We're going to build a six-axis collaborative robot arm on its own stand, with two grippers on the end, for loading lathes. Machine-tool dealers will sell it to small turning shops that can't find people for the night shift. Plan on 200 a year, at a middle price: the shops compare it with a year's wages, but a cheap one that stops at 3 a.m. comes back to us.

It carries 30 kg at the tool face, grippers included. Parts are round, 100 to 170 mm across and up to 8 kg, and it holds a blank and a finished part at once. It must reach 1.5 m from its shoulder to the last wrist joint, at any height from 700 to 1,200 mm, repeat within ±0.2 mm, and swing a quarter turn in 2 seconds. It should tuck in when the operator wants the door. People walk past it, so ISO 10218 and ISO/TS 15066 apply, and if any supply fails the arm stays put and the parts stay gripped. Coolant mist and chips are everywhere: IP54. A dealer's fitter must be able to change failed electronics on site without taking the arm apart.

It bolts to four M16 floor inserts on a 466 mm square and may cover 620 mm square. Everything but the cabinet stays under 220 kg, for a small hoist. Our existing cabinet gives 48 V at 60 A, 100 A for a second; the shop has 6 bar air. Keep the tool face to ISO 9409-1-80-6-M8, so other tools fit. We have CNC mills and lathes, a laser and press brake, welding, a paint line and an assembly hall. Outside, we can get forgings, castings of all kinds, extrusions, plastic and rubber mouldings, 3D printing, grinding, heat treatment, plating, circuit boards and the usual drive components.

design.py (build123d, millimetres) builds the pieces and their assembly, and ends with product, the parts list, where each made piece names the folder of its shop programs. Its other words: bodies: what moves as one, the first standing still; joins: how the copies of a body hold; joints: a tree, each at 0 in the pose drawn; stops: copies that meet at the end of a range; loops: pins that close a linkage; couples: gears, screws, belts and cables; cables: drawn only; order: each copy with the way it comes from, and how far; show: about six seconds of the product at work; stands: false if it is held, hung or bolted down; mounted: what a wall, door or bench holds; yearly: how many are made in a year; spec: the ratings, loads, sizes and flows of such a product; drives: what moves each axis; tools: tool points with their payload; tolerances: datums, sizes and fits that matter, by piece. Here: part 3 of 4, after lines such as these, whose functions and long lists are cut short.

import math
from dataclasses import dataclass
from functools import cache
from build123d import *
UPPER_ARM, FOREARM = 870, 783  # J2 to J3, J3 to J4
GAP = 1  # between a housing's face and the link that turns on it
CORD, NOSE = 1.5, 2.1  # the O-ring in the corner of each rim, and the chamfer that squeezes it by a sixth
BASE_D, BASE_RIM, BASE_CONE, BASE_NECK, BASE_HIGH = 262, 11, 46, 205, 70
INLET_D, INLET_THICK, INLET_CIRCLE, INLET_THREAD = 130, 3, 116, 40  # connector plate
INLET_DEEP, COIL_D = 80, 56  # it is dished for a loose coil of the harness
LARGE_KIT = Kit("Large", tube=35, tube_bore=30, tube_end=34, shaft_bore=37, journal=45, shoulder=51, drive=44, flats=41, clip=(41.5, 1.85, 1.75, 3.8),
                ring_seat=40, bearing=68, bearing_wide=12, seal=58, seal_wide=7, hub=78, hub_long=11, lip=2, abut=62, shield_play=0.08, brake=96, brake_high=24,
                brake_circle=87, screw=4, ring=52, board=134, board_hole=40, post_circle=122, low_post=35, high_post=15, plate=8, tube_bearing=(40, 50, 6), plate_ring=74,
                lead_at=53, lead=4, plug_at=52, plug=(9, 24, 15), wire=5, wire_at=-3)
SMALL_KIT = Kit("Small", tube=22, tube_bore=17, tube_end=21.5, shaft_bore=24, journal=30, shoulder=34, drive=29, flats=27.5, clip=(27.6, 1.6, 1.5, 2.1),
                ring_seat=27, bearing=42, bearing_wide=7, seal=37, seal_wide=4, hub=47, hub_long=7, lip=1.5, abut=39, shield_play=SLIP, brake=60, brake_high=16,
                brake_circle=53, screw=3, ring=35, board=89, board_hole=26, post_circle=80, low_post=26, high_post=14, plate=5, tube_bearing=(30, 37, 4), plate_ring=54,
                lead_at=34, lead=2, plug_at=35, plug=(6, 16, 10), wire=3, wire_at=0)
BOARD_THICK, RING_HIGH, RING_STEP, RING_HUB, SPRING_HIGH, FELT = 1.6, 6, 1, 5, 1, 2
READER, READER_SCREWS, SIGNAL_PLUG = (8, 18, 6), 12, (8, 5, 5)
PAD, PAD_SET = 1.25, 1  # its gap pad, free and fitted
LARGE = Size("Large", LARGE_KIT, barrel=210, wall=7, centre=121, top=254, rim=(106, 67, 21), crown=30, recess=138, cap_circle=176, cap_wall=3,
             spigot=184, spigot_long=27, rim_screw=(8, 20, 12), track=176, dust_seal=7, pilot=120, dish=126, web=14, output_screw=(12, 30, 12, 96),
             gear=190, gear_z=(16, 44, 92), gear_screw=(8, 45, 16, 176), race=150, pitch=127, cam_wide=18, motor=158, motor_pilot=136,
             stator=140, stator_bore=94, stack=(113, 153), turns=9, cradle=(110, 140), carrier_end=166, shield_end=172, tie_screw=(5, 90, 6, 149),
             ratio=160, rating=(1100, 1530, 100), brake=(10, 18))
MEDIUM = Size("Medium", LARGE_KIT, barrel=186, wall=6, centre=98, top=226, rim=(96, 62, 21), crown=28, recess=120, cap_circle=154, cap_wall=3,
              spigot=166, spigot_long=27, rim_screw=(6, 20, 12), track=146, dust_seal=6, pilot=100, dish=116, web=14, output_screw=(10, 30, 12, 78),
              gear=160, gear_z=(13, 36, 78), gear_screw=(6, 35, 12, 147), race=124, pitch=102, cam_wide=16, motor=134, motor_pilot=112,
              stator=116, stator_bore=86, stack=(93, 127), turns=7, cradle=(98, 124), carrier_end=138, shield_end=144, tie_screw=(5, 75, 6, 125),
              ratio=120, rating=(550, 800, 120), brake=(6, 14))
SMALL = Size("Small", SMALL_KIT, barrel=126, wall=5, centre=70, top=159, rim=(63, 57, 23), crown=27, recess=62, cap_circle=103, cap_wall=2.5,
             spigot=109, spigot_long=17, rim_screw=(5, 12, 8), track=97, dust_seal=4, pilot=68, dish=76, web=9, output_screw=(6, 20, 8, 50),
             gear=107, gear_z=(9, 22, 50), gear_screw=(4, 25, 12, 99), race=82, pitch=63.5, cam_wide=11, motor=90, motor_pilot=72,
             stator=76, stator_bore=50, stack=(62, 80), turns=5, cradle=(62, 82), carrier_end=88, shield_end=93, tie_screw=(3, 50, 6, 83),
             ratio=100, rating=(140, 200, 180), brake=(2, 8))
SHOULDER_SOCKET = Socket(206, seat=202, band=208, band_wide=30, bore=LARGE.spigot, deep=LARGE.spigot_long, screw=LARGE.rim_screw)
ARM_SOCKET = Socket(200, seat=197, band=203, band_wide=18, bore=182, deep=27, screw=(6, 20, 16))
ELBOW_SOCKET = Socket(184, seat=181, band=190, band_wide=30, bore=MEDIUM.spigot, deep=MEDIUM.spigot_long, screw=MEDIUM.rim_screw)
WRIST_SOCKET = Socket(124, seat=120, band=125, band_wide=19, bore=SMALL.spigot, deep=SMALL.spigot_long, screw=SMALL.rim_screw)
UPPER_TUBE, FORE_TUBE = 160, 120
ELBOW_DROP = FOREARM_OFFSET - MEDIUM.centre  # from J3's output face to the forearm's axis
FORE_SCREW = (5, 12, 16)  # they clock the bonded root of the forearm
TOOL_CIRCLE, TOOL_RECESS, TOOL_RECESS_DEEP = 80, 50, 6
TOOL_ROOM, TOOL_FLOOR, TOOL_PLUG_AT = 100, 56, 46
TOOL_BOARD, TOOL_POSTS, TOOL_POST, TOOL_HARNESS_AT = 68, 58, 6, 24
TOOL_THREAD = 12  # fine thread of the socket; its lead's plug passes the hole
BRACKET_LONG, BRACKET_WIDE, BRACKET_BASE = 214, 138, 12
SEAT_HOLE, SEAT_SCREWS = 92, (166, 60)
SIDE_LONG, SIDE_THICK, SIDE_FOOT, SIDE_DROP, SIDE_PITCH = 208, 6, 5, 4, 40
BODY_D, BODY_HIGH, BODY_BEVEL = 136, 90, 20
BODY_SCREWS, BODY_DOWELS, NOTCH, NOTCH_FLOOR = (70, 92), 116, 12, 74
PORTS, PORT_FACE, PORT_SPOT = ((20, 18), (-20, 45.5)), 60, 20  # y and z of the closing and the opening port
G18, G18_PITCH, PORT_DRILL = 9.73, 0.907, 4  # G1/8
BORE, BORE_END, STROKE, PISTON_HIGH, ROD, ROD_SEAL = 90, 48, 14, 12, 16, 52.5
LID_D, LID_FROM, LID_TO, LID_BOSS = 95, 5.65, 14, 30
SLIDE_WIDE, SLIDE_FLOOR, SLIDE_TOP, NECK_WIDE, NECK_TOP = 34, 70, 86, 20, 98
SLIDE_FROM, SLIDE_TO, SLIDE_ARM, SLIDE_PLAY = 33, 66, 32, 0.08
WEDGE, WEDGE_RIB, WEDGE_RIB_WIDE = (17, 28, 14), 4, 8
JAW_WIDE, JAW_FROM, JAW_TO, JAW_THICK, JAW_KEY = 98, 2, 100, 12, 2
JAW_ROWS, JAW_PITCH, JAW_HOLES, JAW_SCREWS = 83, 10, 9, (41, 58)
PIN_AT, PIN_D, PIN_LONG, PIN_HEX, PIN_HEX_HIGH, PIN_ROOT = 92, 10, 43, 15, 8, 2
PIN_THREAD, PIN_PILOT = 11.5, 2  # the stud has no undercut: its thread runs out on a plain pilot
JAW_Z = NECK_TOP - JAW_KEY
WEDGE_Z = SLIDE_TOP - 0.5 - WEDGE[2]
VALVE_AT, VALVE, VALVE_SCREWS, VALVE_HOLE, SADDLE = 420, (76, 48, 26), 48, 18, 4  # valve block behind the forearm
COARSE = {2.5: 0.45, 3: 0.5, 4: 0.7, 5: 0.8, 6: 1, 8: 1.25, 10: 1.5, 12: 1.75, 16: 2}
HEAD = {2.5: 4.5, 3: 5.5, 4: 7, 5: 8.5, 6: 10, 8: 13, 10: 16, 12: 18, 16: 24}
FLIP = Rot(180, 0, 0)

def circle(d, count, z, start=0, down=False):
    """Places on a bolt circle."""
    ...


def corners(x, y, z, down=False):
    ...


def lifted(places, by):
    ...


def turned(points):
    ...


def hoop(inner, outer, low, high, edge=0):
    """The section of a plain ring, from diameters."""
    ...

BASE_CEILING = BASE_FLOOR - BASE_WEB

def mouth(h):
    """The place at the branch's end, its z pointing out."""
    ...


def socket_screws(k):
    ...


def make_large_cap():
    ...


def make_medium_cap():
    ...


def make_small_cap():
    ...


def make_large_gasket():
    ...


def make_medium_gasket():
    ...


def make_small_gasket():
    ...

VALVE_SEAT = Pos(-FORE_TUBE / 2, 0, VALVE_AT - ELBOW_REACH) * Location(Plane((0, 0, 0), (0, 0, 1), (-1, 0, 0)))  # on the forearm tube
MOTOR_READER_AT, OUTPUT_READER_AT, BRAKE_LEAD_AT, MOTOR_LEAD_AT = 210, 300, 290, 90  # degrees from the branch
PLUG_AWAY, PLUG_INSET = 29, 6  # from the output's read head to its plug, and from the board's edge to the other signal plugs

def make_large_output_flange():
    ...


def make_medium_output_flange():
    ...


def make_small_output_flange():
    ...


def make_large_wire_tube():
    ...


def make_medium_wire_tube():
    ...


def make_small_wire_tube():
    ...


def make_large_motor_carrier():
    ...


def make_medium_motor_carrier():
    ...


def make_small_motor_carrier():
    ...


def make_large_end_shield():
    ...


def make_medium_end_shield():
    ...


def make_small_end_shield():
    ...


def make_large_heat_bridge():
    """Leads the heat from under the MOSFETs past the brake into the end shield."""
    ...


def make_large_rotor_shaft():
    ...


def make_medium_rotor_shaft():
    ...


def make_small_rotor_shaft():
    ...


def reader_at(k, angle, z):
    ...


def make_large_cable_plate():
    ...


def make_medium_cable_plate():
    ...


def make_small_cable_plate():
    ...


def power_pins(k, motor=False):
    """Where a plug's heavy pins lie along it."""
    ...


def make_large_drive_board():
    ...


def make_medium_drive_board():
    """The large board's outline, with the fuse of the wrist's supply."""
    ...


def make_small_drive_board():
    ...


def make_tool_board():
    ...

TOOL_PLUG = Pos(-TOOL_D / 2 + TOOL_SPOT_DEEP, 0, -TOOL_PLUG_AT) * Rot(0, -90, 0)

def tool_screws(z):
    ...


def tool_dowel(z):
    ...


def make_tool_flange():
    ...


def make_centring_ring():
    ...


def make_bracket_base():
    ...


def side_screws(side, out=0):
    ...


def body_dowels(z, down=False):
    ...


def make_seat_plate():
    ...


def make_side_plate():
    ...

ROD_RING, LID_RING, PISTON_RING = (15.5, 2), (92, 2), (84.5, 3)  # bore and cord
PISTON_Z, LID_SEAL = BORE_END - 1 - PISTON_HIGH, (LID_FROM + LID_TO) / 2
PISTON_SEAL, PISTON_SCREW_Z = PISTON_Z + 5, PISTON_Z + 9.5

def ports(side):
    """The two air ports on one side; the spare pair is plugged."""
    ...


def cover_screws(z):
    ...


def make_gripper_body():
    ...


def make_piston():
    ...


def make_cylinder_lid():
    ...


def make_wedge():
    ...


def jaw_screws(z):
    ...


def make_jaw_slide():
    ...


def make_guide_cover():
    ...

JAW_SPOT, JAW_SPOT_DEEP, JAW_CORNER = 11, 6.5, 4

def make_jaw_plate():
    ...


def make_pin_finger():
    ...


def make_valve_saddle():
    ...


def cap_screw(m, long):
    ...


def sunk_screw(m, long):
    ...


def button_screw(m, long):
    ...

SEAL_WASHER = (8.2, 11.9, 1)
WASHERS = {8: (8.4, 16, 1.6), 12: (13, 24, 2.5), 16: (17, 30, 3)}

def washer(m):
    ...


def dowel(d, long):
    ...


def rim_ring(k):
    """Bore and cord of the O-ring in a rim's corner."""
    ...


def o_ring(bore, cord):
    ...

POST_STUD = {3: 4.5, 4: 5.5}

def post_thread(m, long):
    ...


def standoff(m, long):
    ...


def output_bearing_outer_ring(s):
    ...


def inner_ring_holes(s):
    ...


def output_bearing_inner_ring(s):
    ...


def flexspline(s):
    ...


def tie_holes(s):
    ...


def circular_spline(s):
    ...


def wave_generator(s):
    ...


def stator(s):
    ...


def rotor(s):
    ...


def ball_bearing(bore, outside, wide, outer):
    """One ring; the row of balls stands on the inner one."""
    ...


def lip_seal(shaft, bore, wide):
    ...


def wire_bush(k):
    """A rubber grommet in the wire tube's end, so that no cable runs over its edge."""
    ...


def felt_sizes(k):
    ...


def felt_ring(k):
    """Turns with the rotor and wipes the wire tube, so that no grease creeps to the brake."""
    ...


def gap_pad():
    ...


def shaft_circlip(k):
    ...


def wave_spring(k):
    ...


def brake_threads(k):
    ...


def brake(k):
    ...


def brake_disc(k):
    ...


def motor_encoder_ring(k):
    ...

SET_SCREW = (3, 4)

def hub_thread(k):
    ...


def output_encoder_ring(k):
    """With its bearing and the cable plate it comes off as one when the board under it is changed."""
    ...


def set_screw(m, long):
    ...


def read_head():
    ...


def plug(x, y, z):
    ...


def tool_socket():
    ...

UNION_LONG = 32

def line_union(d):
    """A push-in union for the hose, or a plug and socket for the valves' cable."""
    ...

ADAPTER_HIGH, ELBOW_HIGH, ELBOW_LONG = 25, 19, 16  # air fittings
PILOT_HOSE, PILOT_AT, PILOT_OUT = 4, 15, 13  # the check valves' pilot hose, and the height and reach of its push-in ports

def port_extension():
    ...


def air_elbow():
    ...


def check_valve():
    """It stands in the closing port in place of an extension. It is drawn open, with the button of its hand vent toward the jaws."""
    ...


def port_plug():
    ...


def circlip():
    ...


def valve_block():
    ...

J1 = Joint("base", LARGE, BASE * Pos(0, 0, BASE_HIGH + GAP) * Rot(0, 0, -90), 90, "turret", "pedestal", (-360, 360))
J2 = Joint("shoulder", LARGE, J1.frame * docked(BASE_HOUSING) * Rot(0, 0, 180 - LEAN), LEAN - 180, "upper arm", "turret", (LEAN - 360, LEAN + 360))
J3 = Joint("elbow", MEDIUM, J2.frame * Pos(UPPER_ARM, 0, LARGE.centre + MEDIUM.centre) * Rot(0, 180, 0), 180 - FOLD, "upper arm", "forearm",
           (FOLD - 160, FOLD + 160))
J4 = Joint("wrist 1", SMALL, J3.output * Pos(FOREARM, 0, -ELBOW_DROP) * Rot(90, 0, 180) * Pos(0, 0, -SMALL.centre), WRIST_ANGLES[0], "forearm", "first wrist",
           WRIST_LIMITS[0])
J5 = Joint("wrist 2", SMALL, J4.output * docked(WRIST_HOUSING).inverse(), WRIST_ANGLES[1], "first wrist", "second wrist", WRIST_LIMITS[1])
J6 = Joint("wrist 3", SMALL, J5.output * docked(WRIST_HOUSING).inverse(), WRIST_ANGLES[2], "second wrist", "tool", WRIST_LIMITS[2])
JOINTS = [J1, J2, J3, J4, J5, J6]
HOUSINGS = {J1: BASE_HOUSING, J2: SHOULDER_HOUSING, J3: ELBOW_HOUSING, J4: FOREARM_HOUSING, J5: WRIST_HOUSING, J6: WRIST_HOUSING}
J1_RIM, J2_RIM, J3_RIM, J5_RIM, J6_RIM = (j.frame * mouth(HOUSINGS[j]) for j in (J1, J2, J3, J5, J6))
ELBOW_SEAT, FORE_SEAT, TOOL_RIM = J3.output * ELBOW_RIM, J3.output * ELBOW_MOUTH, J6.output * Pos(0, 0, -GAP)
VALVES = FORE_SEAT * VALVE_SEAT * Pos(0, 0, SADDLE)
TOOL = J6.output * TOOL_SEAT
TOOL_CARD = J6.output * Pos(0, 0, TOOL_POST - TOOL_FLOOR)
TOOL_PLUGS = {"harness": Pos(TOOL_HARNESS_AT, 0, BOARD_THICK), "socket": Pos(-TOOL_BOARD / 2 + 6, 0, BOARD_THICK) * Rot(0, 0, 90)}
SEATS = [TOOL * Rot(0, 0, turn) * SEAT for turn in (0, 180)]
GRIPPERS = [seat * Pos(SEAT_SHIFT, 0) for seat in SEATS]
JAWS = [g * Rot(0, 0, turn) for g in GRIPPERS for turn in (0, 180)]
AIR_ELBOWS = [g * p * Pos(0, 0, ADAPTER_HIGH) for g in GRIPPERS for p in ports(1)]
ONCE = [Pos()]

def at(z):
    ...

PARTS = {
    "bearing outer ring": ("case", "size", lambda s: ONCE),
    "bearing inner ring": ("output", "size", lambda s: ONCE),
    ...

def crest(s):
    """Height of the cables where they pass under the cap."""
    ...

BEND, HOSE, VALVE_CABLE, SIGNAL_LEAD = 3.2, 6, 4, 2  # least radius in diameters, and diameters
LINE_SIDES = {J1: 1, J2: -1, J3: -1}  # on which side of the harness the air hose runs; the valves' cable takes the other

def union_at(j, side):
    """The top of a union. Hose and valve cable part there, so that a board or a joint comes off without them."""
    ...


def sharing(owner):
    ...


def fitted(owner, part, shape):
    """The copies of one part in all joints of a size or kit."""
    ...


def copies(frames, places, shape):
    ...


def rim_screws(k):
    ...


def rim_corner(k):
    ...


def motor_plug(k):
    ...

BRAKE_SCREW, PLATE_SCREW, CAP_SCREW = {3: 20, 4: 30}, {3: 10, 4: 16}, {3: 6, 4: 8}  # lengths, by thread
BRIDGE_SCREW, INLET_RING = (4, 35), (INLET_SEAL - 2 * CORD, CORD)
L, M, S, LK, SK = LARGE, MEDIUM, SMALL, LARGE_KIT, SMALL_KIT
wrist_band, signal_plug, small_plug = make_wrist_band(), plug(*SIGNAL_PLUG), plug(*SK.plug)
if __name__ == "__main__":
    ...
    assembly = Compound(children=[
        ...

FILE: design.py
        *copies([J5_RIM, J6_RIM, TOOL_RIM], rim_screws(WRIST_SOCKET), sunk_screw(*S.rim_screw[:2])),  # Wrist rim screw
        *copies([J5_RIM, J6_RIM, TOOL_RIM], rim_corner(WRIST_SOCKET), o_ring(*rim_ring(WRIST_SOCKET))),  # Wrist O-ring
        J5_RIM * wrist_band,  # White wrist band-1
        *copies([J6_RIM, TOOL_RIM], ONCE, wrist_band),  # Wrist band

        *fitted(L, "bearing outer ring", output_bearing_outer_ring(L)),  # Large bearing outer ring
        *fitted(L, "bearing inner ring", output_bearing_inner_ring(L)),  # Large bearing inner ring
        *fitted(L, "circular spline", circular_spline(L)),  # Large circular spline
        *fitted(L, "flexspline", flexspline(L)),  # Large flexspline
        *fitted(L, "wave generator", wave_generator(L)),  # Large wave generator
        *fitted(L, "gear screw", cap_screw(*L.gear_screw[:2])),  # Large gear screw
        *fitted(L, "gear O-ring", o_ring(L.motor_pilot, 1.5)),  # Large gear O-ring
        *fitted(L, "dust seal", lip_seal(L.track, L.gear, L.dust_seal)),  # Large dust seal
        *fitted(L, "output flange", make_large_output_flange()),  # Large output flange
        *fitted(L, "output screw", cap_screw(*L.output_screw[:2])),  # Large output screw
        *fitted(L, "wire tube", make_large_wire_tube()),  # Large wire tube
        *fitted(L, "motor carrier", make_large_motor_carrier()),  # Large motor carrier
        *fitted(L, "stator", stator(L)),  # Large stator
        *fitted(L, "rotor", rotor(L)),  # Large rotor
        *fitted(L, "rotor shaft", make_large_rotor_shaft()),  # Large rotor shaft
        *fitted(L, "end shield", make_large_end_shield()),  # Large end shield
        *fitted(L, "tie screw", cap_screw(*L.tie_screw[:2])),  # Large tie screw
        *fitted(L, "cable plate", make_large_cable_plate()),  # Large cable plate
        *fitted(L, "gasket", make_large_gasket()),  # Large gasket
        *fitted(L, "cap", make_large_cap()),  # Large cap
        *fitted(L, "brake", brake(LK)),  # Large brake
        *fitted(L, "brake disc", brake_disc(LK)),  # Large brake disc
        *fitted(L, "drive board", make_large_drive_board()),  # Large drive board

        *fitted(M, "bearing outer ring", output_bearing_outer_ring(M)),  # Medium bearing outer ring
        *fitted(M, "bearing inner ring", output_bearing_inner_ring(M)),  # Medium bearing inner ring
        *fitted(M, "circular spline", circular_spline(M)),  # Medium circular spline
        *fitted(M, "flexspline", flexspline(M)),  # Medium flexspline
        *fitted(M, "wave generator", wave_generator(M)),  # Medium wave generator
        *fitted(M, "gear screw", cap_screw(*M.gear_screw[:2])),  # Medium gear screw
        *fitted(M, "gear O-ring", o_ring(M.motor_pilot, 1.5)),  # Medium gear O-ring
        *fitted(M, "dust seal", lip_seal(M.track, M.gear, M.dust_seal)),  # Medium dust seal
        *fitted(M, "output flange", make_medium_output_flange()),  # Medium output flange
        *fitted(M, "output screw", cap_screw(*M.output_screw[:2])),  # Medium output screw
        *fitted(M, "wire tube", make_medium_wire_tube()),  # Medium wire tube
        *fitted(M, "motor carrier", make_medium_motor_carrier()),  # Medium motor carrier
        *fitted(M, "stator", stator(M)),  # Medium stator
        *fitted(M, "rotor", rotor(M)),  # Medium rotor
        *fitted(M, "rotor shaft", make_medium_rotor_shaft()),  # Medium rotor shaft
        *fitted(M, "end shield", make_medium_end_shield()),  # Medium end shield
        *fitted(M, "tie screw", cap_screw(*M.tie_screw[:2])),  # Medium tie screw
        *fitted(M, "cable plate", make_medium_cable_plate()),  # Medium cable plate
        *fitted(M, "gasket", make_medium_gasket()),  # Medium gasket
        *fitted(M, "cap", make_medium_cap()),  # Medium cap
        *fitted(M, "brake", brake(LK)),  # Medium brake
        *fitted(M, "brake disc", brake_disc(LK)),  # Medium brake disc
        *fitted(M, "drive board", make_medium_drive_board()),  # Medium drive board

        *fitted(S, "bearing outer ring", output_bearing_outer_ring(S)),  # Small bearing outer ring
        *fitted(S, "bearing inner ring", output_bearing_inner_ring(S)),  # Small bearing inner ring
        *fitted(S, "circular spline", circular_spline(S)),  # Small circular spline
        *fitted(S, "flexspline", flexspline(S)),  # Small flexspline
        *fitted(S, "wave generator", wave_generator(S)),  # Small wave generator
        *fitted(S, "gear screw", cap_screw(*S.gear_screw[:2])),  # Small gear screw
        *fitted(S, "gear O-ring", o_ring(S.motor_pilot, 1.5)),  # Small gear O-ring
        *fitted(S, "dust seal", lip_seal(S.track, S.gear, S.dust_seal)),  # Small dust seal
        *fitted(S, "output flange", make_small_output_flange()),  # Small output flange
        *fitted(S, "output screw", cap_screw(*S.output_screw[:2])),  # Small output screw
        *fitted(S, "wire tube", make_small_wire_tube()),  # Small wire tube
        *fitted(S, "motor carrier", make_small_motor_carrier()),  # Small motor carrier
        *fitted(S, "stator", stator(S)),  # Small stator
        *fitted(S, "rotor", rotor(S)),  # Small rotor
        *fitted(S, "rotor shaft", make_small_rotor_shaft()),  # Small rotor shaft
        *fitted(S, "end shield", make_small_end_shield()),  # Small end shield
        *fitted(S, "tie screw", cap_screw(*S.tie_screw[:2])),  # Small tie screw
        *fitted(S, "cable plate", make_small_cable_plate()),  # Small cable plate
        *fitted(S, "gasket", make_small_gasket()),  # Small gasket
        *fitted(S, "cap", make_small_cap()),  # Small cap
        *fitted(S, "brake", brake(SK)),  # Small brake
        *fitted(S, "brake disc", brake_disc(SK)),  # Small brake disc
        *fitted(S, "drive board", make_small_drive_board()),  # Small drive board

        *fitted(LK, "shaft seal", lip_seal(LK.journal, LK.seal, LK.seal_wide)),  # Large shaft seal
        *fitted(LK, "ball bearing outer", ball_bearing(*LK.shaft_bearing, outer=True)),  # Large ball bearing outer
        *fitted(LK, "ball bearing inner", ball_bearing(*LK.shaft_bearing, outer=False)),  # Large ball bearing inner
        *fitted(LK, "circlip", shaft_circlip(LK)),  # Large circlip
        *fitted(LK, "wave spring", wave_spring(LK)),  # Large wave spring
        *fitted(LK, "brake screw", cap_screw(LK.screw, BRAKE_SCREW[LK.screw])),  # Large brake screw
        *fitted(LK, "motor encoder ring", motor_encoder_ring(LK)),  # Large motor encoder ring
        *fitted(LK, "felt ring", felt_ring(LK)),  # Large felt ring
        *fitted(LK, "output encoder ring", output_encoder_ring(LK)),  # Large output encoder ring
        *fitted(LK, "tube bearing outer", ball_bearing(*LK.tube_bearing, outer=True)),  # Large tube bearing outer
        *fitted(LK, "tube bearing inner", ball_bearing(*LK.tube_bearing, outer=False)),  # Large tube bearing inner
        *fitted(LK, "wire bush", wire_bush(LK)),  # Large wire bush
        *fitted(LK, "board standoff", standoff(LK.screw, LK.low_post)),  # Large board standoff
        *fitted(LK, "plate standoff", standoff(LK.screw, LK.high_post)),  # Large plate standoff
        *fitted(LK, "plate screw", cap_screw(LK.screw, PLATE_SCREW[LK.screw])),  # Large plate screw
        *fitted(LK, "cap screw", cap_screw(LK.screw, CAP_SCREW[LK.screw])),  # Large cap screw
        *fitted(LK, "harness plug", plug(*LK.plug)),  # Large harness plug
        *fitted(LK, "motor plug", plug(*motor_plug(LK))),  # Large motor plug

        *fitted(SK, "shaft seal", lip_seal(SK.journal, SK.seal, SK.seal_wide)),  # Small shaft seal
        *fitted(SK, "ball bearing outer", ball_bearing(*SK.shaft_bearing, outer=True)),  # Small ball bearing outer
        *fitted(SK, "ball bearing inner", ball_bearing(*SK.shaft_bearing, outer=False)),  # Small ball bearing inner
        *fitted(SK, "circlip", shaft_circlip(SK)),  # Small circlip
        *fitted(SK, "wave spring", wave_spring(SK)),  # Small wave spring
        *fitted(SK, "brake screw", cap_screw(SK.screw, BRAKE_SCREW[SK.screw])),  # Small brake screw
        *fitted(SK, "motor encoder ring", motor_encoder_ring(SK)),  # Small motor encoder ring
        *fitted(SK, "felt ring", felt_ring(SK)),  # Small felt ring
        *fitted(SK, "output encoder ring", output_encoder_ring(SK)),  # Small output encoder ring
        *fitted(SK, "tube bearing outer", ball_bearing(*SK.tube_bearing, outer=True)),  # Small tube bearing outer
        *fitted(SK, "tube bearing inner", ball_bearing(*SK.tube_bearing, outer=False)),  # Small tube bearing inner
        *fitted(SK, "wire bush", wire_bush(SK)),  # Small wire bush
        *fitted(SK, "board standoff", standoff(SK.screw, SK.low_post)),  # Small board standoff
        *fitted(SK, "plate standoff", standoff(SK.screw, SK.high_post)),  # Small plate standoff
        *fitted(SK, "plate screw", cap_screw(SK.screw, PLATE_SCREW[SK.screw])),  # Small plate screw
        *fitted(SK, "cap screw", cap_screw(SK.screw, CAP_SCREW[SK.screw])),  # Small cap screw
        *fitted(SK, "harness plug", small_plug),  # Small harness plug
        *fitted(SK, "motor plug", plug(*motor_plug(SK))),  # Small motor plug

        *fitted(LARGE_KIT, "heat bridge", make_large_heat_bridge()),  # Large heat bridge
        *fitted(LARGE_KIT, "gap pad", gap_pad()),  # Large gap pad
        *fitted(LARGE_KIT, "bridge screw", cap_screw(*BRIDGE_SCREW)),  # Large bridge screw
        *fitted(None, "Encoder set screw", set_screw(*SET_SCREW)),  # Encoder set screw
        *fitted(None, "Signal plug", signal_plug),  # Signal plug
        *fitted(None, "Encoder read head", read_head()),  # Encoder read head
        *fitted(None, "Read head screw", cap_screw(2.5, 10)),  # Read head screw
        *[union_at(j, 1) * line_union(12) for j in LINE_SIDES],  # Hose union
        *[union_at(j, -1) * line_union(10) for j in LINE_SIDES],  # Valve cable plug

        J6.output * make_tool_flange(),  # Tool flange-1
        *copies([J6.output], circle(TOOL_POSTS, 4, -TOOL_FLOOR, 45), standoff(3, TOOL_POST)),  # Tool board standoff
        TOOL_CARD * make_tool_board(),  # Tool board-1
        *copies([TOOL_CARD], circle(TOOL_POSTS, 4, BOARD_THICK, 45), cap_screw(3, 6)),  # Tool board screw
        TOOL_CARD * TOOL_PLUGS["harness"] * small_plug,  # Small harness plug
        TOOL_CARD * TOOL_PLUGS["socket"] * signal_plug,  # Signal plug
        J6.output * TOOL_PLUG * tool_socket(),  # Tool socket-1
        TOOL * Pos(0, 0, -TOOL_RECESS_DEEP) * make_centring_ring(),  # Centring ring-1
        *copies([TOOL], tool_dowel(-7), dowel(8, 16)),  # Tool dowel
        TOOL * make_bracket_base(),  # Bracket base-1
        *copies([TOOL], tool_screws(BRACKET_BASE), cap_screw(8, 25)),  # Bracket screw
        *copies(SEATS, ONCE, make_seat_plate()),  # Seat plate
        *copies([TOOL], corners(*SEAT_SCREWS, 0, down=True), cap_screw(6, 25)),  # Seat screw

        *copies([TOOL, TOOL * Rot(0, 0, 180)], [Pos(0, -BRACKET_WIDE / 2) * Rot(90, 0, 0)], make_side_plate()),  # Side plate
        *copies(SEATS, side_screws(1, SIDE_THICK) + side_screws(-1, SIDE_THICK), washer(8)),  # Side washer
        *copies(SEATS, lifted(side_screws(1, SIDE_THICK) + side_screws(-1, SIDE_THICK), WASHERS[8][2]), button_screw(8, 20)),  # Side screw

        *copies(GRIPPERS, ONCE, make_gripper_body()),  # Gripper body
        *copies(GRIPPERS, body_dowels(-4.5), dowel(6, 12)),  # Gripper dowel
        *copies(GRIPPERS, corners(*BODY_SCREWS, NOTCH_FLOOR), cap_screw(6, 90)),  # Gripper screw
        *copies(GRIPPERS, at(ROD_SEAL), o_ring(*ROD_RING)),  # Rod O-ring
        *copies(GRIPPERS, ONCE, make_piston()),  # Piston
        *copies(GRIPPERS, at(PISTON_SEAL), o_ring(*PISTON_RING)),  # Piston O-ring
        *copies(GRIPPERS, [Pos(0, 0, PISTON_SCREW_Z) * FLIP], turned(hoop(*SEAL_WASHER[:2], 0, SEAL_WASHER[2]))),  # Sealing washer
        *copies(GRIPPERS, [Pos(0, 0, PISTON_SCREW_Z - SEAL_WASHER[2]) * FLIP], cap_screw(8, 40)),  # Piston screw
        *copies(GRIPPERS, ONCE, make_cylinder_lid()),  # Cylinder lid
        *copies(GRIPPERS, at(LID_SEAL), o_ring(*LID_RING)),  # Lid O-ring
        *copies(GRIPPERS, at(LID_FROM - 3), circlip()),  # Lid circlip
        *copies(GRIPPERS, at(WEDGE_Z), make_wedge()),  # Wedge
        *copies(JAWS, ONCE, make_jaw_slide()),  # Jaw slide
        *copies(GRIPPERS, at(SLIDE_TOP), make_guide_cover()),  # Guide cover
        *copies(GRIPPERS, cover_screws(BODY_HIGH - 0.2), sunk_screw(4, 12)),  # Cover screw
        *copies(JAWS, at(JAW_Z), make_jaw_plate()),  # Jaw plate
        *copies(JAWS, jaw_screws(JAW_Z + JAW_THICK - JAW_SPOT_DEEP), cap_screw(6, 16)),  # Jaw screw
        *copies(JAWS, [Pos(x * JAW_ROWS / 2, PIN_AT, JAW_Z + JAW_THICK) for x in (-1, 1)], make_pin_finger()),  # Pin finger
        *copies(GRIPPERS, ports(1)[:1], check_valve()),  # Check valve
        *copies(GRIPPERS, [ports(1)[1] * Rot(0, 0, 90)], port_extension()),  # Port extension
        *copies(AIR_ELBOWS, ONCE, air_elbow()),  # Air elbow
        *copies(GRIPPERS, ports(-1), port_plug()),  # Port plug
        FORE_SEAT * VALVE_SEAT * make_valve_saddle(),  # Valve saddle-1
        VALVES * valve_block(),  # Valve block-1
        *copies([VALVES], circle(VALVE_SCREWS, 2, VALVE[2]), cap_screw(5, 35)),  # Valve screw
    ])


# ================================================================ names and numbers for the product
def named(piece, count=1, group=0):
    """The copies of a piece in one of its like groups."""
    return [f"{piece}-{group * count + k + 1}" for k in range(count)]


def of(j, *parts):
    """The copies of some parts in one joint."""
    found = []
    for part in parts:
        owner = {"size": j.size, "kit": j.size.kit, "all": None}[PARTS[part][1]]
        found += named(f"{owner.name} {part}" if owner else part, len(PARTS[part][2](j.size)), sharing(owner).index(j))
    return found


def xyz(v):
    return [round(c, 4) for c in v]


def spot(frame, x=0, y=0, z=0):
    return (frame * Pos(x, y, z)).position


def way(frame, x=0, y=0, z=1):
    return xyz((spot(frame, x, y, z) - frame.position).normalized())


# ================================================================ pieces
WHITE, GREY, LIGHT, DARK, BLACK = "#e4e4e4", "#707070", "#a8a8a8", "#484848", "#1c1c1c"
ALU, CAST_ALU, SHEET_ALU, ALLOY_STEEL, NBR = "aluminium 6061-T6", "aluminium A356", "aluminium 5052-H32", "alloy steel 42CrMo4", "rubber NBR"
HARD_ALU = "aluminium 7075-T6"
# The alloy steel is bought quenched and tempered; wedges and jaw slides are then hardened and ground where they run.


def made(material, finish, *names, **more):
    return {name: {"folder": name.lower().replace(" ", "_"), "material": material, "finish": finish, **more} for name in names}


def bought(name, material, finish, grams, *threads, **more):
    return {"bought": name, "material": material, "finish": finish, "grams": grams, **({"threads": sum(threads, [])} if threads else {}), **more}


def thread(d, top, bottom, male=False, pitch=None, places=ONCE):
    return [{"male": male, "d": d, "pitch": pitch or COARSE[d], "from": xyz(spot(p, z=top)), "to": xyz(spot(p, z=bottom))} for p in places]


def threads_of(holes):
    return thread(holes.thread, 0, -holes.depth, places=holes.places)


def screw(m, long, standard="ISO4762", finish="blackened steel"):
    """Each is set with medium thread locker, which also seals the threads that go through a wall."""
    return {"bought": f"{standard} M{m}x{long}", "finish": finish}


def spacer(m, long):
    return bought(f"hexagon spacer M{m} x {long}, male and female", "brass", "nickel", round(0.0058 * HEAD[m] ** 2 * long, 1),
                  thread(m, 0, -POST_STUD[m], male=True), thread(m, long, long - post_thread(m, long)))


def ring(bore, cord):
    return {"bought": f"ORING {bore}x{cord}"}


def shaft_seal(shaft, bore, wide):
    return bought(f"radial shaft seal {shaft} x {bore} x {wide} NBR", "rubber NBR", "black rubber", round(0.0014 * (bore**2 - shaft**2) * wide))


def size_pieces(s, gear_size, static_kn, gear_grams, watts, torque, stator_grams, rotor_grams, brake_grams, disc_grams):
    n, gear = s.name, f"strain wave gear unit size {gear_size}, {s.ratio}:1, with crossed roller bearing of pitch {s.race} mm, C0 {static_kn} kN"
    motor = f"frameless servo motor {s.stator} x {s.stack[1] - s.stack[0]}, 48 V {watts} W, {torque} N m, with winding thermistor"
    holding = "spring-applied brake {} N m, 48 V {} W".format(*s.brake)
    outer, inner, circular, flex, generator = gear_grams
    return {
        **made(HARD_ALU, "aluminium", f"{n} output flange"), **made(ALU, "aluminium", f"{n} wire tube", f"{n} motor carrier", f"{n} end shield"),
        **made(ALLOY_STEEL, "steel", f"{n} rotor shaft"), **made(SHEET_ALU, "aluminium", f"{n} cable plate"),
        **made("PC-ABS", f"{BLACK} plastic", f"{n} cap"), **made("foam", "black rubber", f"{n} gasket"), **made("FR4", "green", f"{n} drive board"),
        f"{n} bearing outer ring": bought(gear, "steel", "steel", outer),
        f"{n} bearing inner ring": bought(gear, "steel", "steel", inner, threads_of(inner_ring_holes(s))),
        f"{n} circular spline": bought(gear, "steel", "blackened steel", circular, threads_of(tie_holes(s))),
        f"{n} flexspline": bought(gear, "steel", "steel", flex),
        f"{n} wave generator": bought(gear, "steel", "steel", generator),
        f"{n} stator": bought(motor, "steel", "copper", stator_grams),
        f"{n} rotor": bought(motor, "steel", "nickel", rotor_grams),
        f"{n} brake": bought(holding, "steel", "zinc steel", brake_grams, threads_of(brake_threads(s.kit))),
        f"{n} brake disc": bought(holding, "steel", "#5a4632 plastic", disc_grams),
        f"{n} dust seal": shaft_seal(s.track, s.gear, s.dust_seal),  # a thin section, which seal makers turn to order
        f"{n} gear O-ring": ring(s.motor_pilot, CORD),
        f"{n} gear screw": screw(*s.gear_screw[:2]), f"{n} output screw": screw(*s.output_screw[:2]), f"{n} tie screw": screw(*s.tie_screw[:2])}


def bearing_rings(name, number, sizes, grams):
    ring_of = bought("ball bearing {}-2RZ, {} x {} x {}".format(number, *sizes), "steel", "steel", grams / 2)
    return {f"{name} outer": ring_of, f"{name} inner": ring_of}


def kit_pieces(k, bearing, bearing_grams, tube_bearing, tube_bearing_grams, amps):
    n = k.name
    return {
        **bearing_rings(f"{n} ball bearing", bearing, k.shaft_bearing, bearing_grams),
        **bearing_rings(f"{n} tube bearing", tube_bearing, k.tube_bearing, tube_bearing_grams),
        f"{n} shaft seal": shaft_seal(k.journal, k.seal, k.seal_wide),
        f"{n} wave spring": bought(f"wave spring washer for a {k.bearing} mm bearing, 2.5 mm free", "spring steel", "blackened steel", round(k.bearing**2 / 1000, 1), flexible=True),
        f"{n} motor encoder ring": bought(f"magnetic encoder ring {k.ring_seat} x {k.ring}", "steel", "blackened steel", round(0.7 * k.ring)),
        f"{n} output encoder ring": bought(f"absolute magnetic encoder ring {k.tube_end} x {k.ring}, with hub", "steel", "blackened steel", round(k.ring**2 / 28),
                                           threads_of(hub_thread(k))),
        f"{n} circlip": bought(f"circlip DIN 471 {k.drive} x {k.clip[2]}", "spring steel", "blackened steel", round(k.drive**2 / 280, 1), flexible=True),
        f"{n} felt ring": bought("felt ring {} x {} x {}".format(*felt_sizes(k), FELT), "felt", "#c8c0b0 plastic", round(k.tube / 80, 1)),
        f"{n} wire bush": bought(f"rubber grommet for a {k.tube_bore} mm bore", "rubber NBR", "black rubber", round(k.tube_bore / 25, 1)),
        f"{n} board standoff": spacer(k.screw, k.low_post), f"{n} plate standoff": spacer(k.screw, k.high_post),
        f"{n} brake screw": screw(k.screw, BRAKE_SCREW[k.screw]), f"{n} plate screw": screw(k.screw, PLATE_SCREW[k.screw]),
        f"{n} cap screw": bought(f"sealing socket cap screw M{k.screw} x {CAP_SCREW[k.screw]}, with an O-ring in its head", "steel", "blackened steel",
                                 round(k.screw**3 / 38, 1), thread(k.screw, 0, -CAP_SCREW[k.screw], male=True)),
        f"{n} harness plug": bought(f"keyed board connector, 2 poles {amps} A and 6 control contacts", "PA6-GF30", "#e0b020 plastic", amps // 8),
        f"{n} motor plug": bought(f"keyed board connector, 3 poles {amps} A and 2 thermistor contacts", "PA6-GF30", "#e0b020 plastic", amps // 8)}


PIN_PLACES = [Pos(x * JAW_ROWS / 2, PIN_AT, JAW_THICK) for x in (-1, 1)]
PIECES = {
    **made("cast iron", f"{GREY} paint", "Pedestal"), **made("mild steel S235", f"{GREY} paint", "Top plate"), **made(ALU, "aluminium", "Connector plate"),
    **made(CAST_ALU, f"{WHITE} paint", "Base housing", "Shoulder housing", "Elbow housing", "Elbow", "Forearm housing", "Wrist housing"),
    **made(ALU, f"{WHITE} paint", "Base", "Lower end ring", "Upper end ring", "Upper arm tube", "Forearm tube", "Valve saddle"),
    **made(NBR, "black rubber", "Shoulder band", "Arm band", "Elbow band"), **made(NBR, f"{GREY} plastic", "Wrist band"),
    **made(NBR, "black rubber", "Forearm band", folder="wrist_band"), **made(NBR, f"{WHITE} plastic", "White wrist band", folder="wrist_band"),
    # J1 and J2 tilt their bearings by 1,100 N m standing and 1,600 N m at most: 21 kN on rollers of 10 mm, a fifth of C0.
    **size_pieces(LARGE, 50, 110, (1650, 3000, 3250, 450, 550), 2000, 9.5, 2550, 1100, 950, 90),
    **size_pieces(MEDIUM, 40, 70, (1030, 1650, 1720, 250, 350), 1200, 5.8, 1280, 860, 900, 90),
    **size_pieces(SMALL, 25, 26, (280, 480, 540, 70, 130), 400, 1.8, 400, 140, 250, 25),
    **kit_pieces(LARGE_KIT, 6909, 130, 6708, 23, 60), **kit_pieces(SMALL_KIT, 6806, 26, 6706, 8, 30),
    **made(ALU, "aluminium", "Large heat bridge"), "Large bridge screw": screw(*BRIDGE_SCREW),
    "Large gap pad": bought(f"self-adhesive thermal gap pad {PAD} mm, 6 W/mK, insulating", "silicone", "#8090a8 rubber", 3),
    **made(ALU, "nickel", "Tool flange"), **made("FR4", "green", "Tool board"), **made(ALU, "aluminium", "Centring ring", "Piston", "Cylinder lid"),
    **made(ALU, f"{LIGHT} anodised", "Bracket base", "Seat plate"), **made(SHEET_ALU, f"{LIGHT} anodised", "Side plate"), **made(ALU, f"{DARK} anodised", "Gripper body"),
    **made(ALLOY_STEEL, f"{DARK} steel", "Wedge", "Jaw slide"), **made("wear steel 450 HB", f"{DARK} steel", "Guide cover"),
    **made(HARD_ALU, f"{BLACK} anodised", "Jaw plate", threads=thread(6, -PIN_PILOT - 0.5, -JAW_THICK, places=PIN_PLACES)),
    **made(ALLOY_STEEL, "blackened steel", "Pin finger", threads=thread(6, -PIN_PILOT, -PIN_THREAD, male=True)),

    "Signal plug": bought("keyed board connector, 6 poles 2 A", "PA6-GF30", "white plastic", 0.5),
    "Encoder read head": bought("magnetic encoder read head, 3.3 V, SSI", "PA6-GF30", "black plastic", 3),
    "Base connector": bought("sealed hybrid panel connector M40: 48 V 60 A, earthed shell, 6 control contacts, valve leads and air", "brass", "nickel", 260,
                             thread(INLET_THREAD, 0, -14, male=True, pitch=1.5)),
    "Connector nut": bought("lock nut M40 x 1.5", "brass", "nickel", 24, thread(INLET_THREAD, 5, 0, pitch=1.5)),
    "Tool socket": bought("panel socket M8, 4 poles 24 V 1 A, mounting thread M12 x 1, with its seal and cap", "brass", "nickel", 24,
                          thread(TOOL_THREAD, 0, -12, male=True, pitch=1)),
    "Hose union": bought("push-in swivel union 6 mm", "PBT-GF30", "blue plastic", 5),
    "Valve cable plug": bought("keyed inline plug and socket, 5 poles 2 A", "PA6-GF30", "black plastic", 5),
    # Without current or air the valves stay as they are and the check valves keep the grip, those in the closing ports even if an outer hose tears.
    "Valve block": bought("block of two bistable 5/2 solenoid valves, 24 V 2 W, with inlet check valve, silencers, base gasket and push-in ports 6 mm",
                          "aluminium", "aluminium", 230),
    "Check valve": bought("piloted check valve G1/8 x 25 with sealing ring, hand vent and push-in pilot port 4 mm", "brass", "nickel", 40,
                          thread(G18, 0, -7, male=True, pitch=G18_PITCH), thread(G18, ADAPTER_HIGH, ADAPTER_HIGH - 7.5, pitch=G18_PITCH)),
    "Port extension": bought("extension G1/8 x 25 with sealing ring and push-in side port 4 mm", "brass", "nickel", 35, thread(G18, 0, -7, male=True, pitch=G18_PITCH),
                             thread(G18, ADAPTER_HIGH, ADAPTER_HIGH - 7.5, pitch=G18_PITCH)),
    "Air elbow": bought("push-in swivel elbow G1/8, 6 mm", "brass", "brass", 20, thread(G18, 0, -6, male=True, pitch=G18_PITCH)),
    "Port plug": bought("blanking plug G1/8 with seal", "brass", "nickel", 7, thread(G18, 0, -7, male=True, pitch=G18_PITCH)),
    "Lid circlip": bought("circlip DIN 472 95 x 3", "spring steel", "blackened steel", 40, flexible=True),
    "Rod O-ring": ring(*ROD_RING), "Piston O-ring": ring(*PISTON_RING), "Lid O-ring": ring(*LID_RING), "Inlet O-ring": ring(*INLET_RING),
    "Shoulder O-ring": ring(*rim_ring(SHOULDER_SOCKET)), "Arm O-ring": ring(*rim_ring(ARM_SOCKET)), "Elbow O-ring": ring(*rim_ring(ELBOW_SOCKET)),
    "Wrist O-ring": ring(*rim_ring(WRIST_SOCKET)),
    "Sealing washer": bought("sealing washer DIN 7603 A 8 x 12", "copper", "copper", 0.5),
    "Pedestal washer": {"bought": "ISO7089 M16", "finish": "blackened steel"}, "Base washer": {"bought": "ISO7089 M12"}, "Side washer": {"bought": "ISO7089 M8"},
    "Base dowel": {"bought": "ISO2338 10x24"}, "Tool dowel": {"bought": "ISO2338 8x16"}, "Gripper dowel": {"bought": "ISO2338 6x12"},
    "Turret dowel": {"bought": "ISO2338 8x16"}, "Bond dowel": {"bought": "ISO2338 6x12"},
    "Anchor screw": screw(16, 55), "Top plate screw": screw(16, 50), "Base screw": screw(12, 30, finish="zinc steel"), "Turret screw": screw(10, 30),
    "Connector plate screw": screw(4, 12), "Shoulder rim screw": screw(*LARGE.rim_screw[:2], "ISO10642"), "Arm rim screw": screw(*ARM_SOCKET.screw[:2], "ISO10642"),
    "Elbow rim screw": screw(*MEDIUM.rim_screw[:2], "ISO10642"), "Encoder set screw": screw(*SET_SCREW, "ISO4026"),
    "Forearm screw": screw(*FORE_SCREW[:2], "ISO10642"), "Wrist rim screw": screw(*SMALL.rim_screw[:2], "ISO10642"), "Read head screw": screw(2.5, 10),
    "Tool board standoff": spacer(3, TOOL_POST), "Tool board screw": screw(3, 6), "Bracket screw": screw(8, 25), "Seat screw": screw(6, 25),
    "Side screw": screw(8, 20, "ISO7380", "zinc steel"), "Gripper screw": screw(6, 90), "Piston screw": screw(8, 40), "Cover screw": screw(4, 12, "ISO10642"),
    "Jaw screw": screw(6, 16), "Valve screw": screw(5, 35),
}

# ================================================================ bodies, joins and joints
HOUSING_OF = {J1: "Base housing-1", J2: "Shoulder housing-1", J3: "Elbow housing-1", J4: "Forearm housing-1", J5: "Wrist housing-1", J6: "Wrist housing-2"}
TOOL_PLUG_NAMES = ["Small harness plug-7", "Signal plug-19"]
BODIES = {
    "pedestal": ["Pedestal-1"],
    "turret": [*named("Shoulder rim screw", 12), "Shoulder band-1", "Shoulder O-ring-2"],
    "upper arm": ["Lower end ring-1", "Upper arm tube-1", "Upper end ring-1", *named("Arm rim screw", 16), *named("Elbow rim screw", 12), "Arm band-1", "Elbow band-1",
                  "Arm O-ring-1", "Elbow O-ring-1", *named("Bond dowel", 4)],
    "forearm": ["Elbow-1", "Forearm tube-1", *named("Elbow rim screw", 12, 1), *named("Forearm screw", 16), "Elbow band-2", "Forearm band-1",
                "Elbow O-ring-2", *named("Bond dowel", 2, 2), "Valve saddle-1", "Valve block-1", *named("Valve screw", 2)],
    "first wrist": [*named("Wrist rim screw", 8), "White wrist band-1", "Wrist O-ring-1"],
    "second wrist": [*named("Wrist rim screw", 8, 1), "Wrist band-1", "Wrist O-ring-2"],
    "tool": [*named("Wrist rim screw", 8, 2), "Wrist band-2", "Wrist O-ring-3", *TOOL_PLUG_NAMES, *[copy for piece, count in {
        "Tool flange": 1, "Tool board": 1, "Tool board standoff": 4, "Tool board screw": 4, "Tool socket": 1, "Centring ring": 1, "Tool dowel": 1,
        "Bracket base": 1, "Bracket screw": 6, "Seat plate": 2, "Seat screw": 4, "Side plate": 2, "Side washer": 12, "Side screw": 12, "Gripper body": 2,
        "Gripper dowel": 4, "Gripper screw": 8, "Rod O-ring": 2, "Cylinder lid": 2, "Lid O-ring": 2, "Lid circlip": 2, "Guide cover": 2, "Cover screw": 16,
        "Check valve": 2, "Port extension": 2, "Air elbow": 4, "Port plug": 4}.items() for copy in named(piece, count)]],
}
SLEEVES = {"Lower end ring-1": "Upper arm tube-1", "Upper end ring-1": "Upper arm tube-1", "Forearm housing-1": "Forearm tube-1"}
JOINS = [*[[sleeve, tube, "glue"] for sleeve, tube in SLEEVES.items()], ["Elbow-1", "Forearm tube-1", "glue"],
         *[[pin, piece, "press"] for n, pair in enumerate(SLEEVES.items()) for pin in named("Bond dowel", 2, n) for piece in pair], ["Turret dowel-1", "Base-1", "press"],
         ["Valve saddle-1", "Forearm tube-1", "glue"],  # bedded in polyurethane, which seals the hole under it
         ["Shoulder band-1", "Base housing-1", "press"], ["Arm band-1", "Shoulder housing-1", "press"], ["Elbow band-1", "Elbow housing-1", "press"],
         ["Elbow band-2", "Elbow-1", "press"], ["Forearm band-1", "Forearm tube-1", "press"], ["White wrist band-1", "Wrist housing-1", "press"],
         ["Wrist band-1", "Wrist housing-2", "press"], ["Wrist band-2", "Tool flange-1", "press"], ["Tool dowel-1", "Bracket base-1", "press"],
         *[[pin, "Top plate-1", "press"] for pin in named("Base dowel", 2)], *[[plug_name, "Tool board-1", "solder"] for plug_name in TOOL_PLUG_NAMES]]
AXES, COUPLES, DRIVES, STOPS, LOOPS = [], [], [], [], []

for j in JOINTS:
    spinning, housing_moves = f"{j.name} rotor", j in (J1, J2)
    BODIES[j.case].append(HOUSING_OF[j])
    for part, (moves, _, _) in PARTS.items():
        BODIES.setdefault({"case": j.case, "output": j.link, "rotor": spinning}[moves], []).extend(of(j, part))
    JOINS += [[*of(j, a, b), how] for a, b, how in (
        ("stator", "motor carrier", "glue"), ("rotor", "rotor shaft", "glue"), ("motor encoder ring", "rotor shaft", "glue"), ("felt ring", "motor encoder ring", "glue"),
        ("wave generator", "rotor shaft", "glue"), ("wire tube", "output flange", "glue"), ("gap pad", "heat bridge", "glue"),
        ("shaft seal", "motor carrier", "press"), ("wire bush", "wire tube", "press"), ("tube bearing outer", "cable plate", "press"),
        ("tube bearing inner", "output encoder ring", "press")) if of(j, a)]
    JOINS += [[*of(j, "dust seal"), HOUSING_OF[j], "press"], [*of(j, "gasket"), HOUSING_OF[j], "glue"],
              *[[race, *of(j, "rotor shaft"), "press"] for race in of(j, "ball bearing inner")],
              *[[clip, *of(j, "rotor shaft"), "snap"] for clip in of(j, "circlip")],
              *[[plug_name, *of(j, "drive board"), "solder"] for plug_name in of(j, "harness plug", "motor plug", "Signal plug")]]
    line = {"type": "hinge", "at": xyz(j.frame.position), "axis": way(j.frame)}
    on, moves = (j.link, j.case) if housing_moves else (j.case, j.link)
    AXES += [{"name": j.name, "on": on, "moves": moves, "range": xyz(j.limits), **line}, {"name": spinning, "on": j.case, "moves": spinning, **line}]
    COUPLES.append({"follows": spinning, "drive": j.name, "ratio": j.size.ratio * (1 if housing_moves else -1), "between": of(j, "wave generator", "flexspline"), "unit": True})
    DRIVES.append({"joint": j.name, "by": of(j, "stator", "rotor"), **dict(zip(("rated", "peak", "speed"), j.size.rating)), "brake": True})

UNIONS = {j: [f"Hose union-{n}", f"Valve cable plug-{n}"] for n, j in enumerate(LINE_SIDES, 1)}
for j, unions in UNIONS.items():
    BODIES[j.case] += unions

AIR_BAR = 6
PISTON_PULL, PISTON_PUSH = (round(AIR_BAR / 10 * math.pi / 4 * area, -1) for area in (BORE**2 - ROD**2, BORE**2))
for n, g in enumerate(GRIPPERS, 1):
    BODIES[f"piston {n}"] = [f"{piece}-{n}" for piece in ("Piston", "Piston O-ring", "Sealing washer", "Piston screw", "Wedge")]
    JOINS += [[f"Lid circlip-{n}", f"Gripper body-{n}", "snap"], *[[pin, f"Gripper body-{n}", "press"] for pin in named("Gripper dowel", 2, n - 1)]]
    AXES.append({"name": f"gripper {n}", "type": "slide", "on": "tool", "moves": f"piston {n}", "at": xyz(spot(g, z=PISTON_Z)), "axis": way(g), "range": [-STROKE, 0]})
    STOPS += [{"joint": f"gripper {n}", "at": 0, "between": [f"Piston-{n}", f"Gripper body-{n}"]},
              {"joint": f"gripper {n}", "at": -STROKE, "between": [f"Piston-{n}", f"Cylinder lid-{n}"]}]
    DRIVES.append({"joint": f"gripper {n}", "by": [f"Gripper body-{n}", f"Piston-{n}"], "rated": PISTON_PULL, "peak": PISTON_PUSH, "speed": 60})
for n, jaw in enumerate(JAWS, 1):
    BODIES[f"jaw {n}"] = [f"Jaw slide-{n}", f"Jaw plate-{n}", *named("Jaw screw", 2, n - 1), *named("Pin finger", 2, n - 1)]
    AXES.append({"name": f"jaw {n}", "type": "slide", "on": "tool", "moves": f"jaw {n}", "at": xyz(spot(jaw, 0, SLIDE_FROM, SLIDE_FLOOR + 8)), "axis": way(jaw, 0, 1, 0),
                 "range": [0, STROKE]})
    LOOPS.append({"between": [f"jaw {n}", f"piston {(n + 1) // 2}"], "type": "slot", "axis": way(jaw, 1, 0, 0), "along": way(jaw, 0, 1, 1),
                  "at": xyz(spot(jaw, (WEDGE[0] + WEDGE_RIB) / 2, 0, WEDGE_Z + WEDGE[2] / 2))})

# ================================================================ cables and hoses
CORES = {-1: "red rubber", 0: "#808080 rubber", 1: "black rubber"}  # 48 V, the six twisted control cores, 0 V; all are loose, fine-stranded PTFE cores
THERMISTOR_LEAD = 1.5
# Behind the forearm each outer hose runs back to the elbow and turns: this service loop pays out 500 mm as the wrist turns
SERVICE_TURN, SERVICE_RADIUS = 155, 28
# The outer hoses beyond that loop, from the forearm's root: along it, up, and toward the upper arm.
# The wrist reaches every attitude with them on; the controller keeps it from winding them round itself, and the ranges are the joints' own
LOOPS_OUTSIDE = [
    [(210, 56, 66), (275, 90, 42), (378, 88, 0), (544, 50, -55), (674, 10, -78), (795, -26, -98), (880, -38, -162), (948, -30, -192)],
    [(220, 46, 64), (290, 77, 32), (385, 71, -10), (514, 47, -55), (612, 9, -72), (704, -20, -85), (795, -38, -106), (880, -50, -134), (944, -47, -142)],
    [(225, 50, 78), (302, 69, 67), (365, 84, 70), (442, 96, 75), (546, 95, 80), (625, 73, 90), (740, 70, 100), (847, 102, 78), (915, 185, 35), (955, 248, -2)],
    [(235, 40, 82), (310, 60, 78), (372, 77, 80), (446, 88, 85), (546, 87, 90), (625, 65, 100), (742, 62, 108), (852, 96, 86), (935, 195, 48), (992, 276, -14)],
]


def cable(d, finish, stops):
    """A cable along straight runs between stops (link, point), bent round each corner."""
    runs, through = [(b[1] - a[1]).normalized() for a, b in zip(stops, stops[1:])], []
    for (link, point), come, go in zip(stops, [runs[0], *runs], [*runs, runs[-1]]):
        turn, marks = math.radians(come.get_angle(go)), [(point, (come + go).normalized())]
        if turn > 0.1:
            radius, inward, steps = BEND * d, (go - come * come.dot(go)).normalized(), math.ceil(turn / 0.4)
            centre = point - come * radius * math.tan(turn / 2) + inward * radius
            marks = [(centre + (come * math.sin(a) - inward * math.cos(a)) * radius, come * math.cos(a) + inward * math.sin(a))
                     for a in (turn * k / steps for k in range(steps + 1))]
        for mark, heading in marks:
            if not through or math.dist(mark, through[-1][1]) > 0.5:
                through.append([link, xyz(mark), xyz(heading)])
    return {"d": d, "finish": finish, "through": through}


def run(link, frame, *points):
    return [(link, spot(frame, *p)) for p in points]


def plug_top(s):
    return s.board_z + BOARD_THICK + s.kit.plug[2]


def base_coil(x, y):
    """From the base connector to J1's wire tube in one loose turn, which opens and shuts as J1 turns."""
    low, high, steps = BASE_CEILING - INLET_DEEP + 4, BASE_HIGH + GAP - LARGE.web, 16
    r, start, stops = math.hypot(x, y), math.degrees(math.atan2(y, x)), []
    for t in (k / steps for k in range(steps + 1)):
        turned_to = J1.frame * Rot(0, 0, start + 360 * t * t * (3 - 2 * t))
        stops += run("pedestal", turned_to, (r + (COIL_D / 2 - r) * math.sin(math.pi * t) ** 2, 0, low + (high - low) * t - BASE_HIGH - GAP))
    return stops + run("pedestal", J1.frame, (x, y, -5))


def from_bore_plug(j, y):
    """Over the cable plate and into the wire tube."""
    s, x, down = j.size, -j.size.kit.plug_at, j.size.kit.wire_at
    return run(j.case, j.frame, (x, y, plug_top(s)), (x, y, crest(s)), (down, y, crest(s)), (down, y, s.plate_z - 12))


def from_branch_plug(j, y):
    """Down beside the motor's cradle and out along the branch."""
    s, x = j.size, j.size.kit.plug_at
    drop = max(x + 2 * BEND * s.kit.wire, s.motor / 2 + s.wall + s.kit.wire)
    return run(j.case, j.frame, (x, y, plug_top(s)), (x, y, crest(s)), (drop, y, crest(s)), (drop, y, s.centre), (HOUSINGS[j].reach - 5, y, s.centre))


def past_board(j, side):
    """The way of the air hose or the valve cable from the wire tube to its union, and from there to the branch."""
    s, top, y = j.size, union_at(j, side), side * LINE_SIDES[j]
    x, out, reach = *tuple((j.frame.inverse() * top).position)[:2], HOUSINGS[j].reach
    return (run(j.case, j.frame, (5, 5 * y, s.plate_z - 15), (5, 5 * y, crest(s)), (x, out, crest(s))) + run(j.case, top, (0, 0, 0)),
            run(j.case, top, (0, 0, -UNION_LONG)) + run(j.case, j.frame, (x, out, s.centre + 5), (reach - 30, 6 * y, s.centre + 7), (reach - 5, 6 * y, s.centre + 7)))


def harness(core):
    """One core of the supply and bus, from board to board: 48 V from pin 1 to pin 1, 0 V from pin 2 to pin 2.
    A board's bore plug is its branch plug turned half round the axis, so there each pole lies on the other side."""
    big, thin, x, plug_high = LARGE_KIT.wire, SMALL_KIT.wire, LARGE_KIT.wire_at, BOARD_THICK + SMALL_KIT.plug[2]
    a, b, back = 1.4 * big * core, 1.4 * thin * core, lambda stops: stops[::-1]
    sections = [
        (big, base_coil(x, -a) + back(from_bore_plug(J1, -a))),
        (big, from_branch_plug(J1, a) + back(from_bore_plug(J2, -a))),
        (big, from_branch_plug(J2, a) + back(from_branch_plug(J3, a))),
        (thin, from_bore_plug(J3, -a) + run("forearm", J3.output, (x, -b, -5), (x, -b, -ELBOW_DROP - 12), (FOREARM / 2, -b, -ELBOW_DROP - 12)) + back(from_branch_plug(J4, b))),
        (thin, from_bore_plug(J4, -b) + back(from_branch_plug(J5, b))),
        (thin, from_bore_plug(J5, -b) + back(from_branch_plug(J6, b))),
        (thin, from_bore_plug(J6, -b) + run("tool", J6.output, (0, b, -5))
         + run("tool", TOOL_CARD, (0, b, plug_high + 11), (TOOL_HARNESS_AT, b, plug_high + 11), (TOOL_HARNESS_AT, b, plug_high)))]
    return [cable(d, CORES[core], stops) for d, stops in sections]


def valve_line(d, finish, side):
    """In four lengths, from the base connector to the sockets in the valve block's underside."""
    (up1, down1), (up2, down2), (up3, down3) = (past_board(j, side) for j in LINE_SIDES)
    y = -4 * side
    forearm = run("forearm", J3.output, (5, y, -5), (5, y, -ELBOW_DROP), (VALVE_AT, y, -ELBOW_DROP), (VALVE_AT, y, FORE_TUBE / 2 + SADDLE - ELBOW_DROP))
    return [cable(d, finish, stops) for stops in (base_coil(5, 5 * side) + up1, down1 + up2, down2 + down3[::-1], up3[::-1] + forearm)]


def motor_lead(j, y, d, finish):
    """Through the end shield's slot, round the board's edge and down into the plug."""
    s, k = j.size, j.size.kit
    out, over = k.lead_at + 2 * BEND * k.lead, plug_top(s) + BEND * k.lead
    way_up = (k.lead_at, s.stack[1] + s.turns), (k.lead_at, s.shield_end + 4), (out, s.board_z - 8), (out, over), (k.lead_at, over), (k.lead_at, plug_top(s))
    return cable(d, finish, run(j.case, j.frame * Rot(0, 0, MOTOR_LEAD_AT), *[(x, y, z) for x, z in way_up]))


def joint_leads(j):
    """Motor, thermistor, brake and both encoders to their plugs."""
    s, k, reader_end, plug_face = j.size, j.size.kit, -READER[1] / 2, SIGNAL_PLUG[1] / 2
    above, mouth_at, hanging = s.board_z + BOARD_THICK + SIGNAL_PLUG[2] / 2, k.board / 2 - PLUG_INSET + plug_face, s.plate_z - READER[2] / 2
    out = mouth_at + BEND * SIGNAL_LEAD + 1
    leads = [*[motor_lead(j, y, k.lead, "#e07020 rubber") for y in power_pins(k, motor=True)], motor_lead(j, k.plug[1] / 6, THERMISTOR_LEAD, "white rubber")]
    for angle, finish, (x, y, z) in ((BRAKE_LEAD_AT, "black rubber", (k.brake / 2, 0, s.brake_end - 6)),
                                     (MOTOR_READER_AT, "#808080 rubber", (k.ring / 2 + 0.5 + READER[0], reader_end + 1, s.brake_end + READER[2] / 2))):
        leads.append(cable(SIGNAL_LEAD, finish, run(j.case, j.frame * Rot(0, 0, angle), (x, y, z), (out, y, z), (out, 0, above), (mouth_at, 0, above))))
    return [*leads, cable(SIGNAL_LEAD, "#808080 rubber", run(j.case, j.frame * reader_at(k, OUTPUT_READER_AT, 0), (0, reader_end, hanging), (0, reader_end - 4, hanging),
                                                             (0, plug_face - PLUG_AWAY + 4, above), (0, plug_face - PLUG_AWAY, above)))]


def outer_hose(outlet, loop, fitting):
    start, end = VALVES * outlet * Pos(0, 0, 8), fitting * Pos(0, ELBOW_LONG, ELBOW_HIGH)
    radius, off = SERVICE_RADIUS - outlet.position.Y / 2, FORE_TUBE / 2 + SADDLE + outlet.position.Z
    angles = [math.radians(a) for a in range(0, 161, 40)]
    service = [(SERVICE_TURN - radius * math.sin(a), -radius * math.cos(a), off) for a in angles]
    points = [*[spot(J3.output, x, y, z - ELBOW_DROP) for x, y, z in service + loop], end.position]
    headings = [way(J3.output, -math.cos(a), math.sin(a), 0) for a in angles]
    for before, p, after in zip(points[len(service) - 1:], points[len(service):], points[len(service) + 1:]):
        headings.append(xyz(((p - before) / (p - before).length**2 + (after - p) / (after - p).length**2).normalized()))
    middle = [["forearm", xyz(p), heading] for p, heading in zip(points, headings)]
    return {"d": HOSE, "finish": "#d8d8d8 plastic", "through": [["forearm", xyz(start.position), way(start)], *middle, ["tool", xyz(end.position), way(end, 0, -1, 0)]]}


def pilot_hose(g):
    """From the check valve to the opening port, whose air unlocks it."""
    (y, z), (far, high), x = *PORTS, PORT_FACE + PILOT_AT
    return cable(PILOT_HOSE, "#d8d8d8 plastic", run("tool", g, (x, y - PILOT_OUT, z), (x, far, z), (x, far, high - PILOT_OUT)))


SOCKET_END, SOCKET_PLUG = (TOOL_PLUG.position.X + 12, -TOOL_PLUG_AT), (-TOOL_BOARD / 2 + 6 - SIGNAL_PLUG[1] / 2, TOOL_POST - TOOL_FLOOR + BOARD_THICK + SIGNAL_PLUG[2] / 2)
SOCKET_LEAD = run("tool", J6.output, *[(x + dx, 0, z) for (x, z), dx in ((SOCKET_END, 0), (SOCKET_END, 4), (SOCKET_PLUG, -4), (SOCKET_PLUG, 0))])


# ================================================================ order of assembly
def put(names, frame, travel, x=0, y=0, z=1):
    """A step from a direction in a frame."""
    return {"put": [names] if isinstance(names, str) else names, "from": way(frame, x, y, z), "travel": travel}


def group(name, first, *steps):
    return {"group": name, "steps": [{"put": [first] if isinstance(first, str) else first}, *steps]}


def one_by_one(names, frame, places, travel):
    return [put(name, frame * p, travel) for name, p in zip(names, places)]


def rim_steps(piece, k, frame, number=0):
    return one_by_one(named(piece, k.screw[2], number), frame, socket_screws(k), k.screw[1] + 4)


RIM_RINGS = {J1: "Shoulder O-ring-2", J2: "Arm O-ring-1", J3: "Elbow O-ring-1", J5: "Wrist O-ring-1", J6: "Wrist O-ring-2"}

def joint_steps(j):
    n, long = j.name, j.size.top

    def behind(*parts, travel=long // 2):
        return put(of(j, *parts), j.frame, travel)

    def ahead(*parts, travel=long // 4):
        return put(of(j, *parts), j.frame, travel, z=-1)

    bearings, clips = list(zip(of(j, "ball bearing outer"), of(j, "ball bearing inner"))), of(j, "circlip")
    heads, head_screws = of(j, "Encoder read head"), of(j, "Read head screw")
    cooling = [behind(part, travel=45) for part in ("heat bridge", "bridge screw", "gap pad") if of(j, part)]
    rim_seal = [put(RIM_RINGS[j], j.frame * mouth(HOUSINGS[j]), 30)] if j in RIM_RINGS else []
    unions = [put(UNIONS[j], j.frame, 60)] if j in UNIONS else []
    return [
        group(f"{n} shaft", of(j, "rotor shaft"), behind("rotor"), put(list(bearings[0]), j.frame, 50, z=-1)),
        group(f"{n} motor", of(j, "motor carrier"), behind("shaft seal"), behind("stator"), behind("wave spring"), put(f"@{n} shaft", j.frame, long // 2),
              behind("end shield"), put(list(bearings[1]), j.frame, 50), put(clips[1], j.frame, 35), ahead("wave generator", travel=25), put(clips[0], j.frame, 6, z=-1)),
        group(f"{n} board", of(j, "drive board"), behind("harness plug", "motor plug", "Signal plug", travel=15)),
        group(f"{n} cartridge", of(j, "bearing outer ring", "bearing inner ring", "circular spline", "flexspline"), behind("gear O-ring", travel=5),
              put(f"@{n} motor", j.frame, 45), behind("tie screw"), behind("brake", "brake disc", travel=35), behind("brake screw", travel=35),
              behind("motor encoder ring", travel=10), behind("felt ring", travel=5), put(heads[0], j.frame, 10), put(head_screws[:2], j.frame, 12), *cooling,
              behind("board standoff", travel=40)),
        group(f"{n} flange", of(j, "output flange"), behind("wire tube", travel=15)),
        group(f"{n} plate", of(j, "cable plate"), ahead("tube bearing outer", "tube bearing inner", travel=10), ahead("output encoder ring", travel=20),
              put(heads[1], j.frame, 10, z=-1), put(head_screws[2:], j.frame, 14, z=-1)),
        group(f"{n} joint", "@forearm" if j is J4 else HOUSING_OF[j], put(f"@{n} cartridge", j.frame, long, z=-1), ahead("gear screw", travel=70),
              ahead("dust seal", travel=12), put(f"@{n} flange", j.frame, long, z=-1), ahead("output screw"), put(f"@{n} board", j.frame, 40),
              behind("plate standoff", travel=40), put(f"@{n} plate", j.frame, 25), behind("plate screw", travel=25),
              put(of(j, "Encoder set screw"), j.output, 6, 1, 0, 0), behind("wire bush", travel=10), *unions, *rim_seal)]
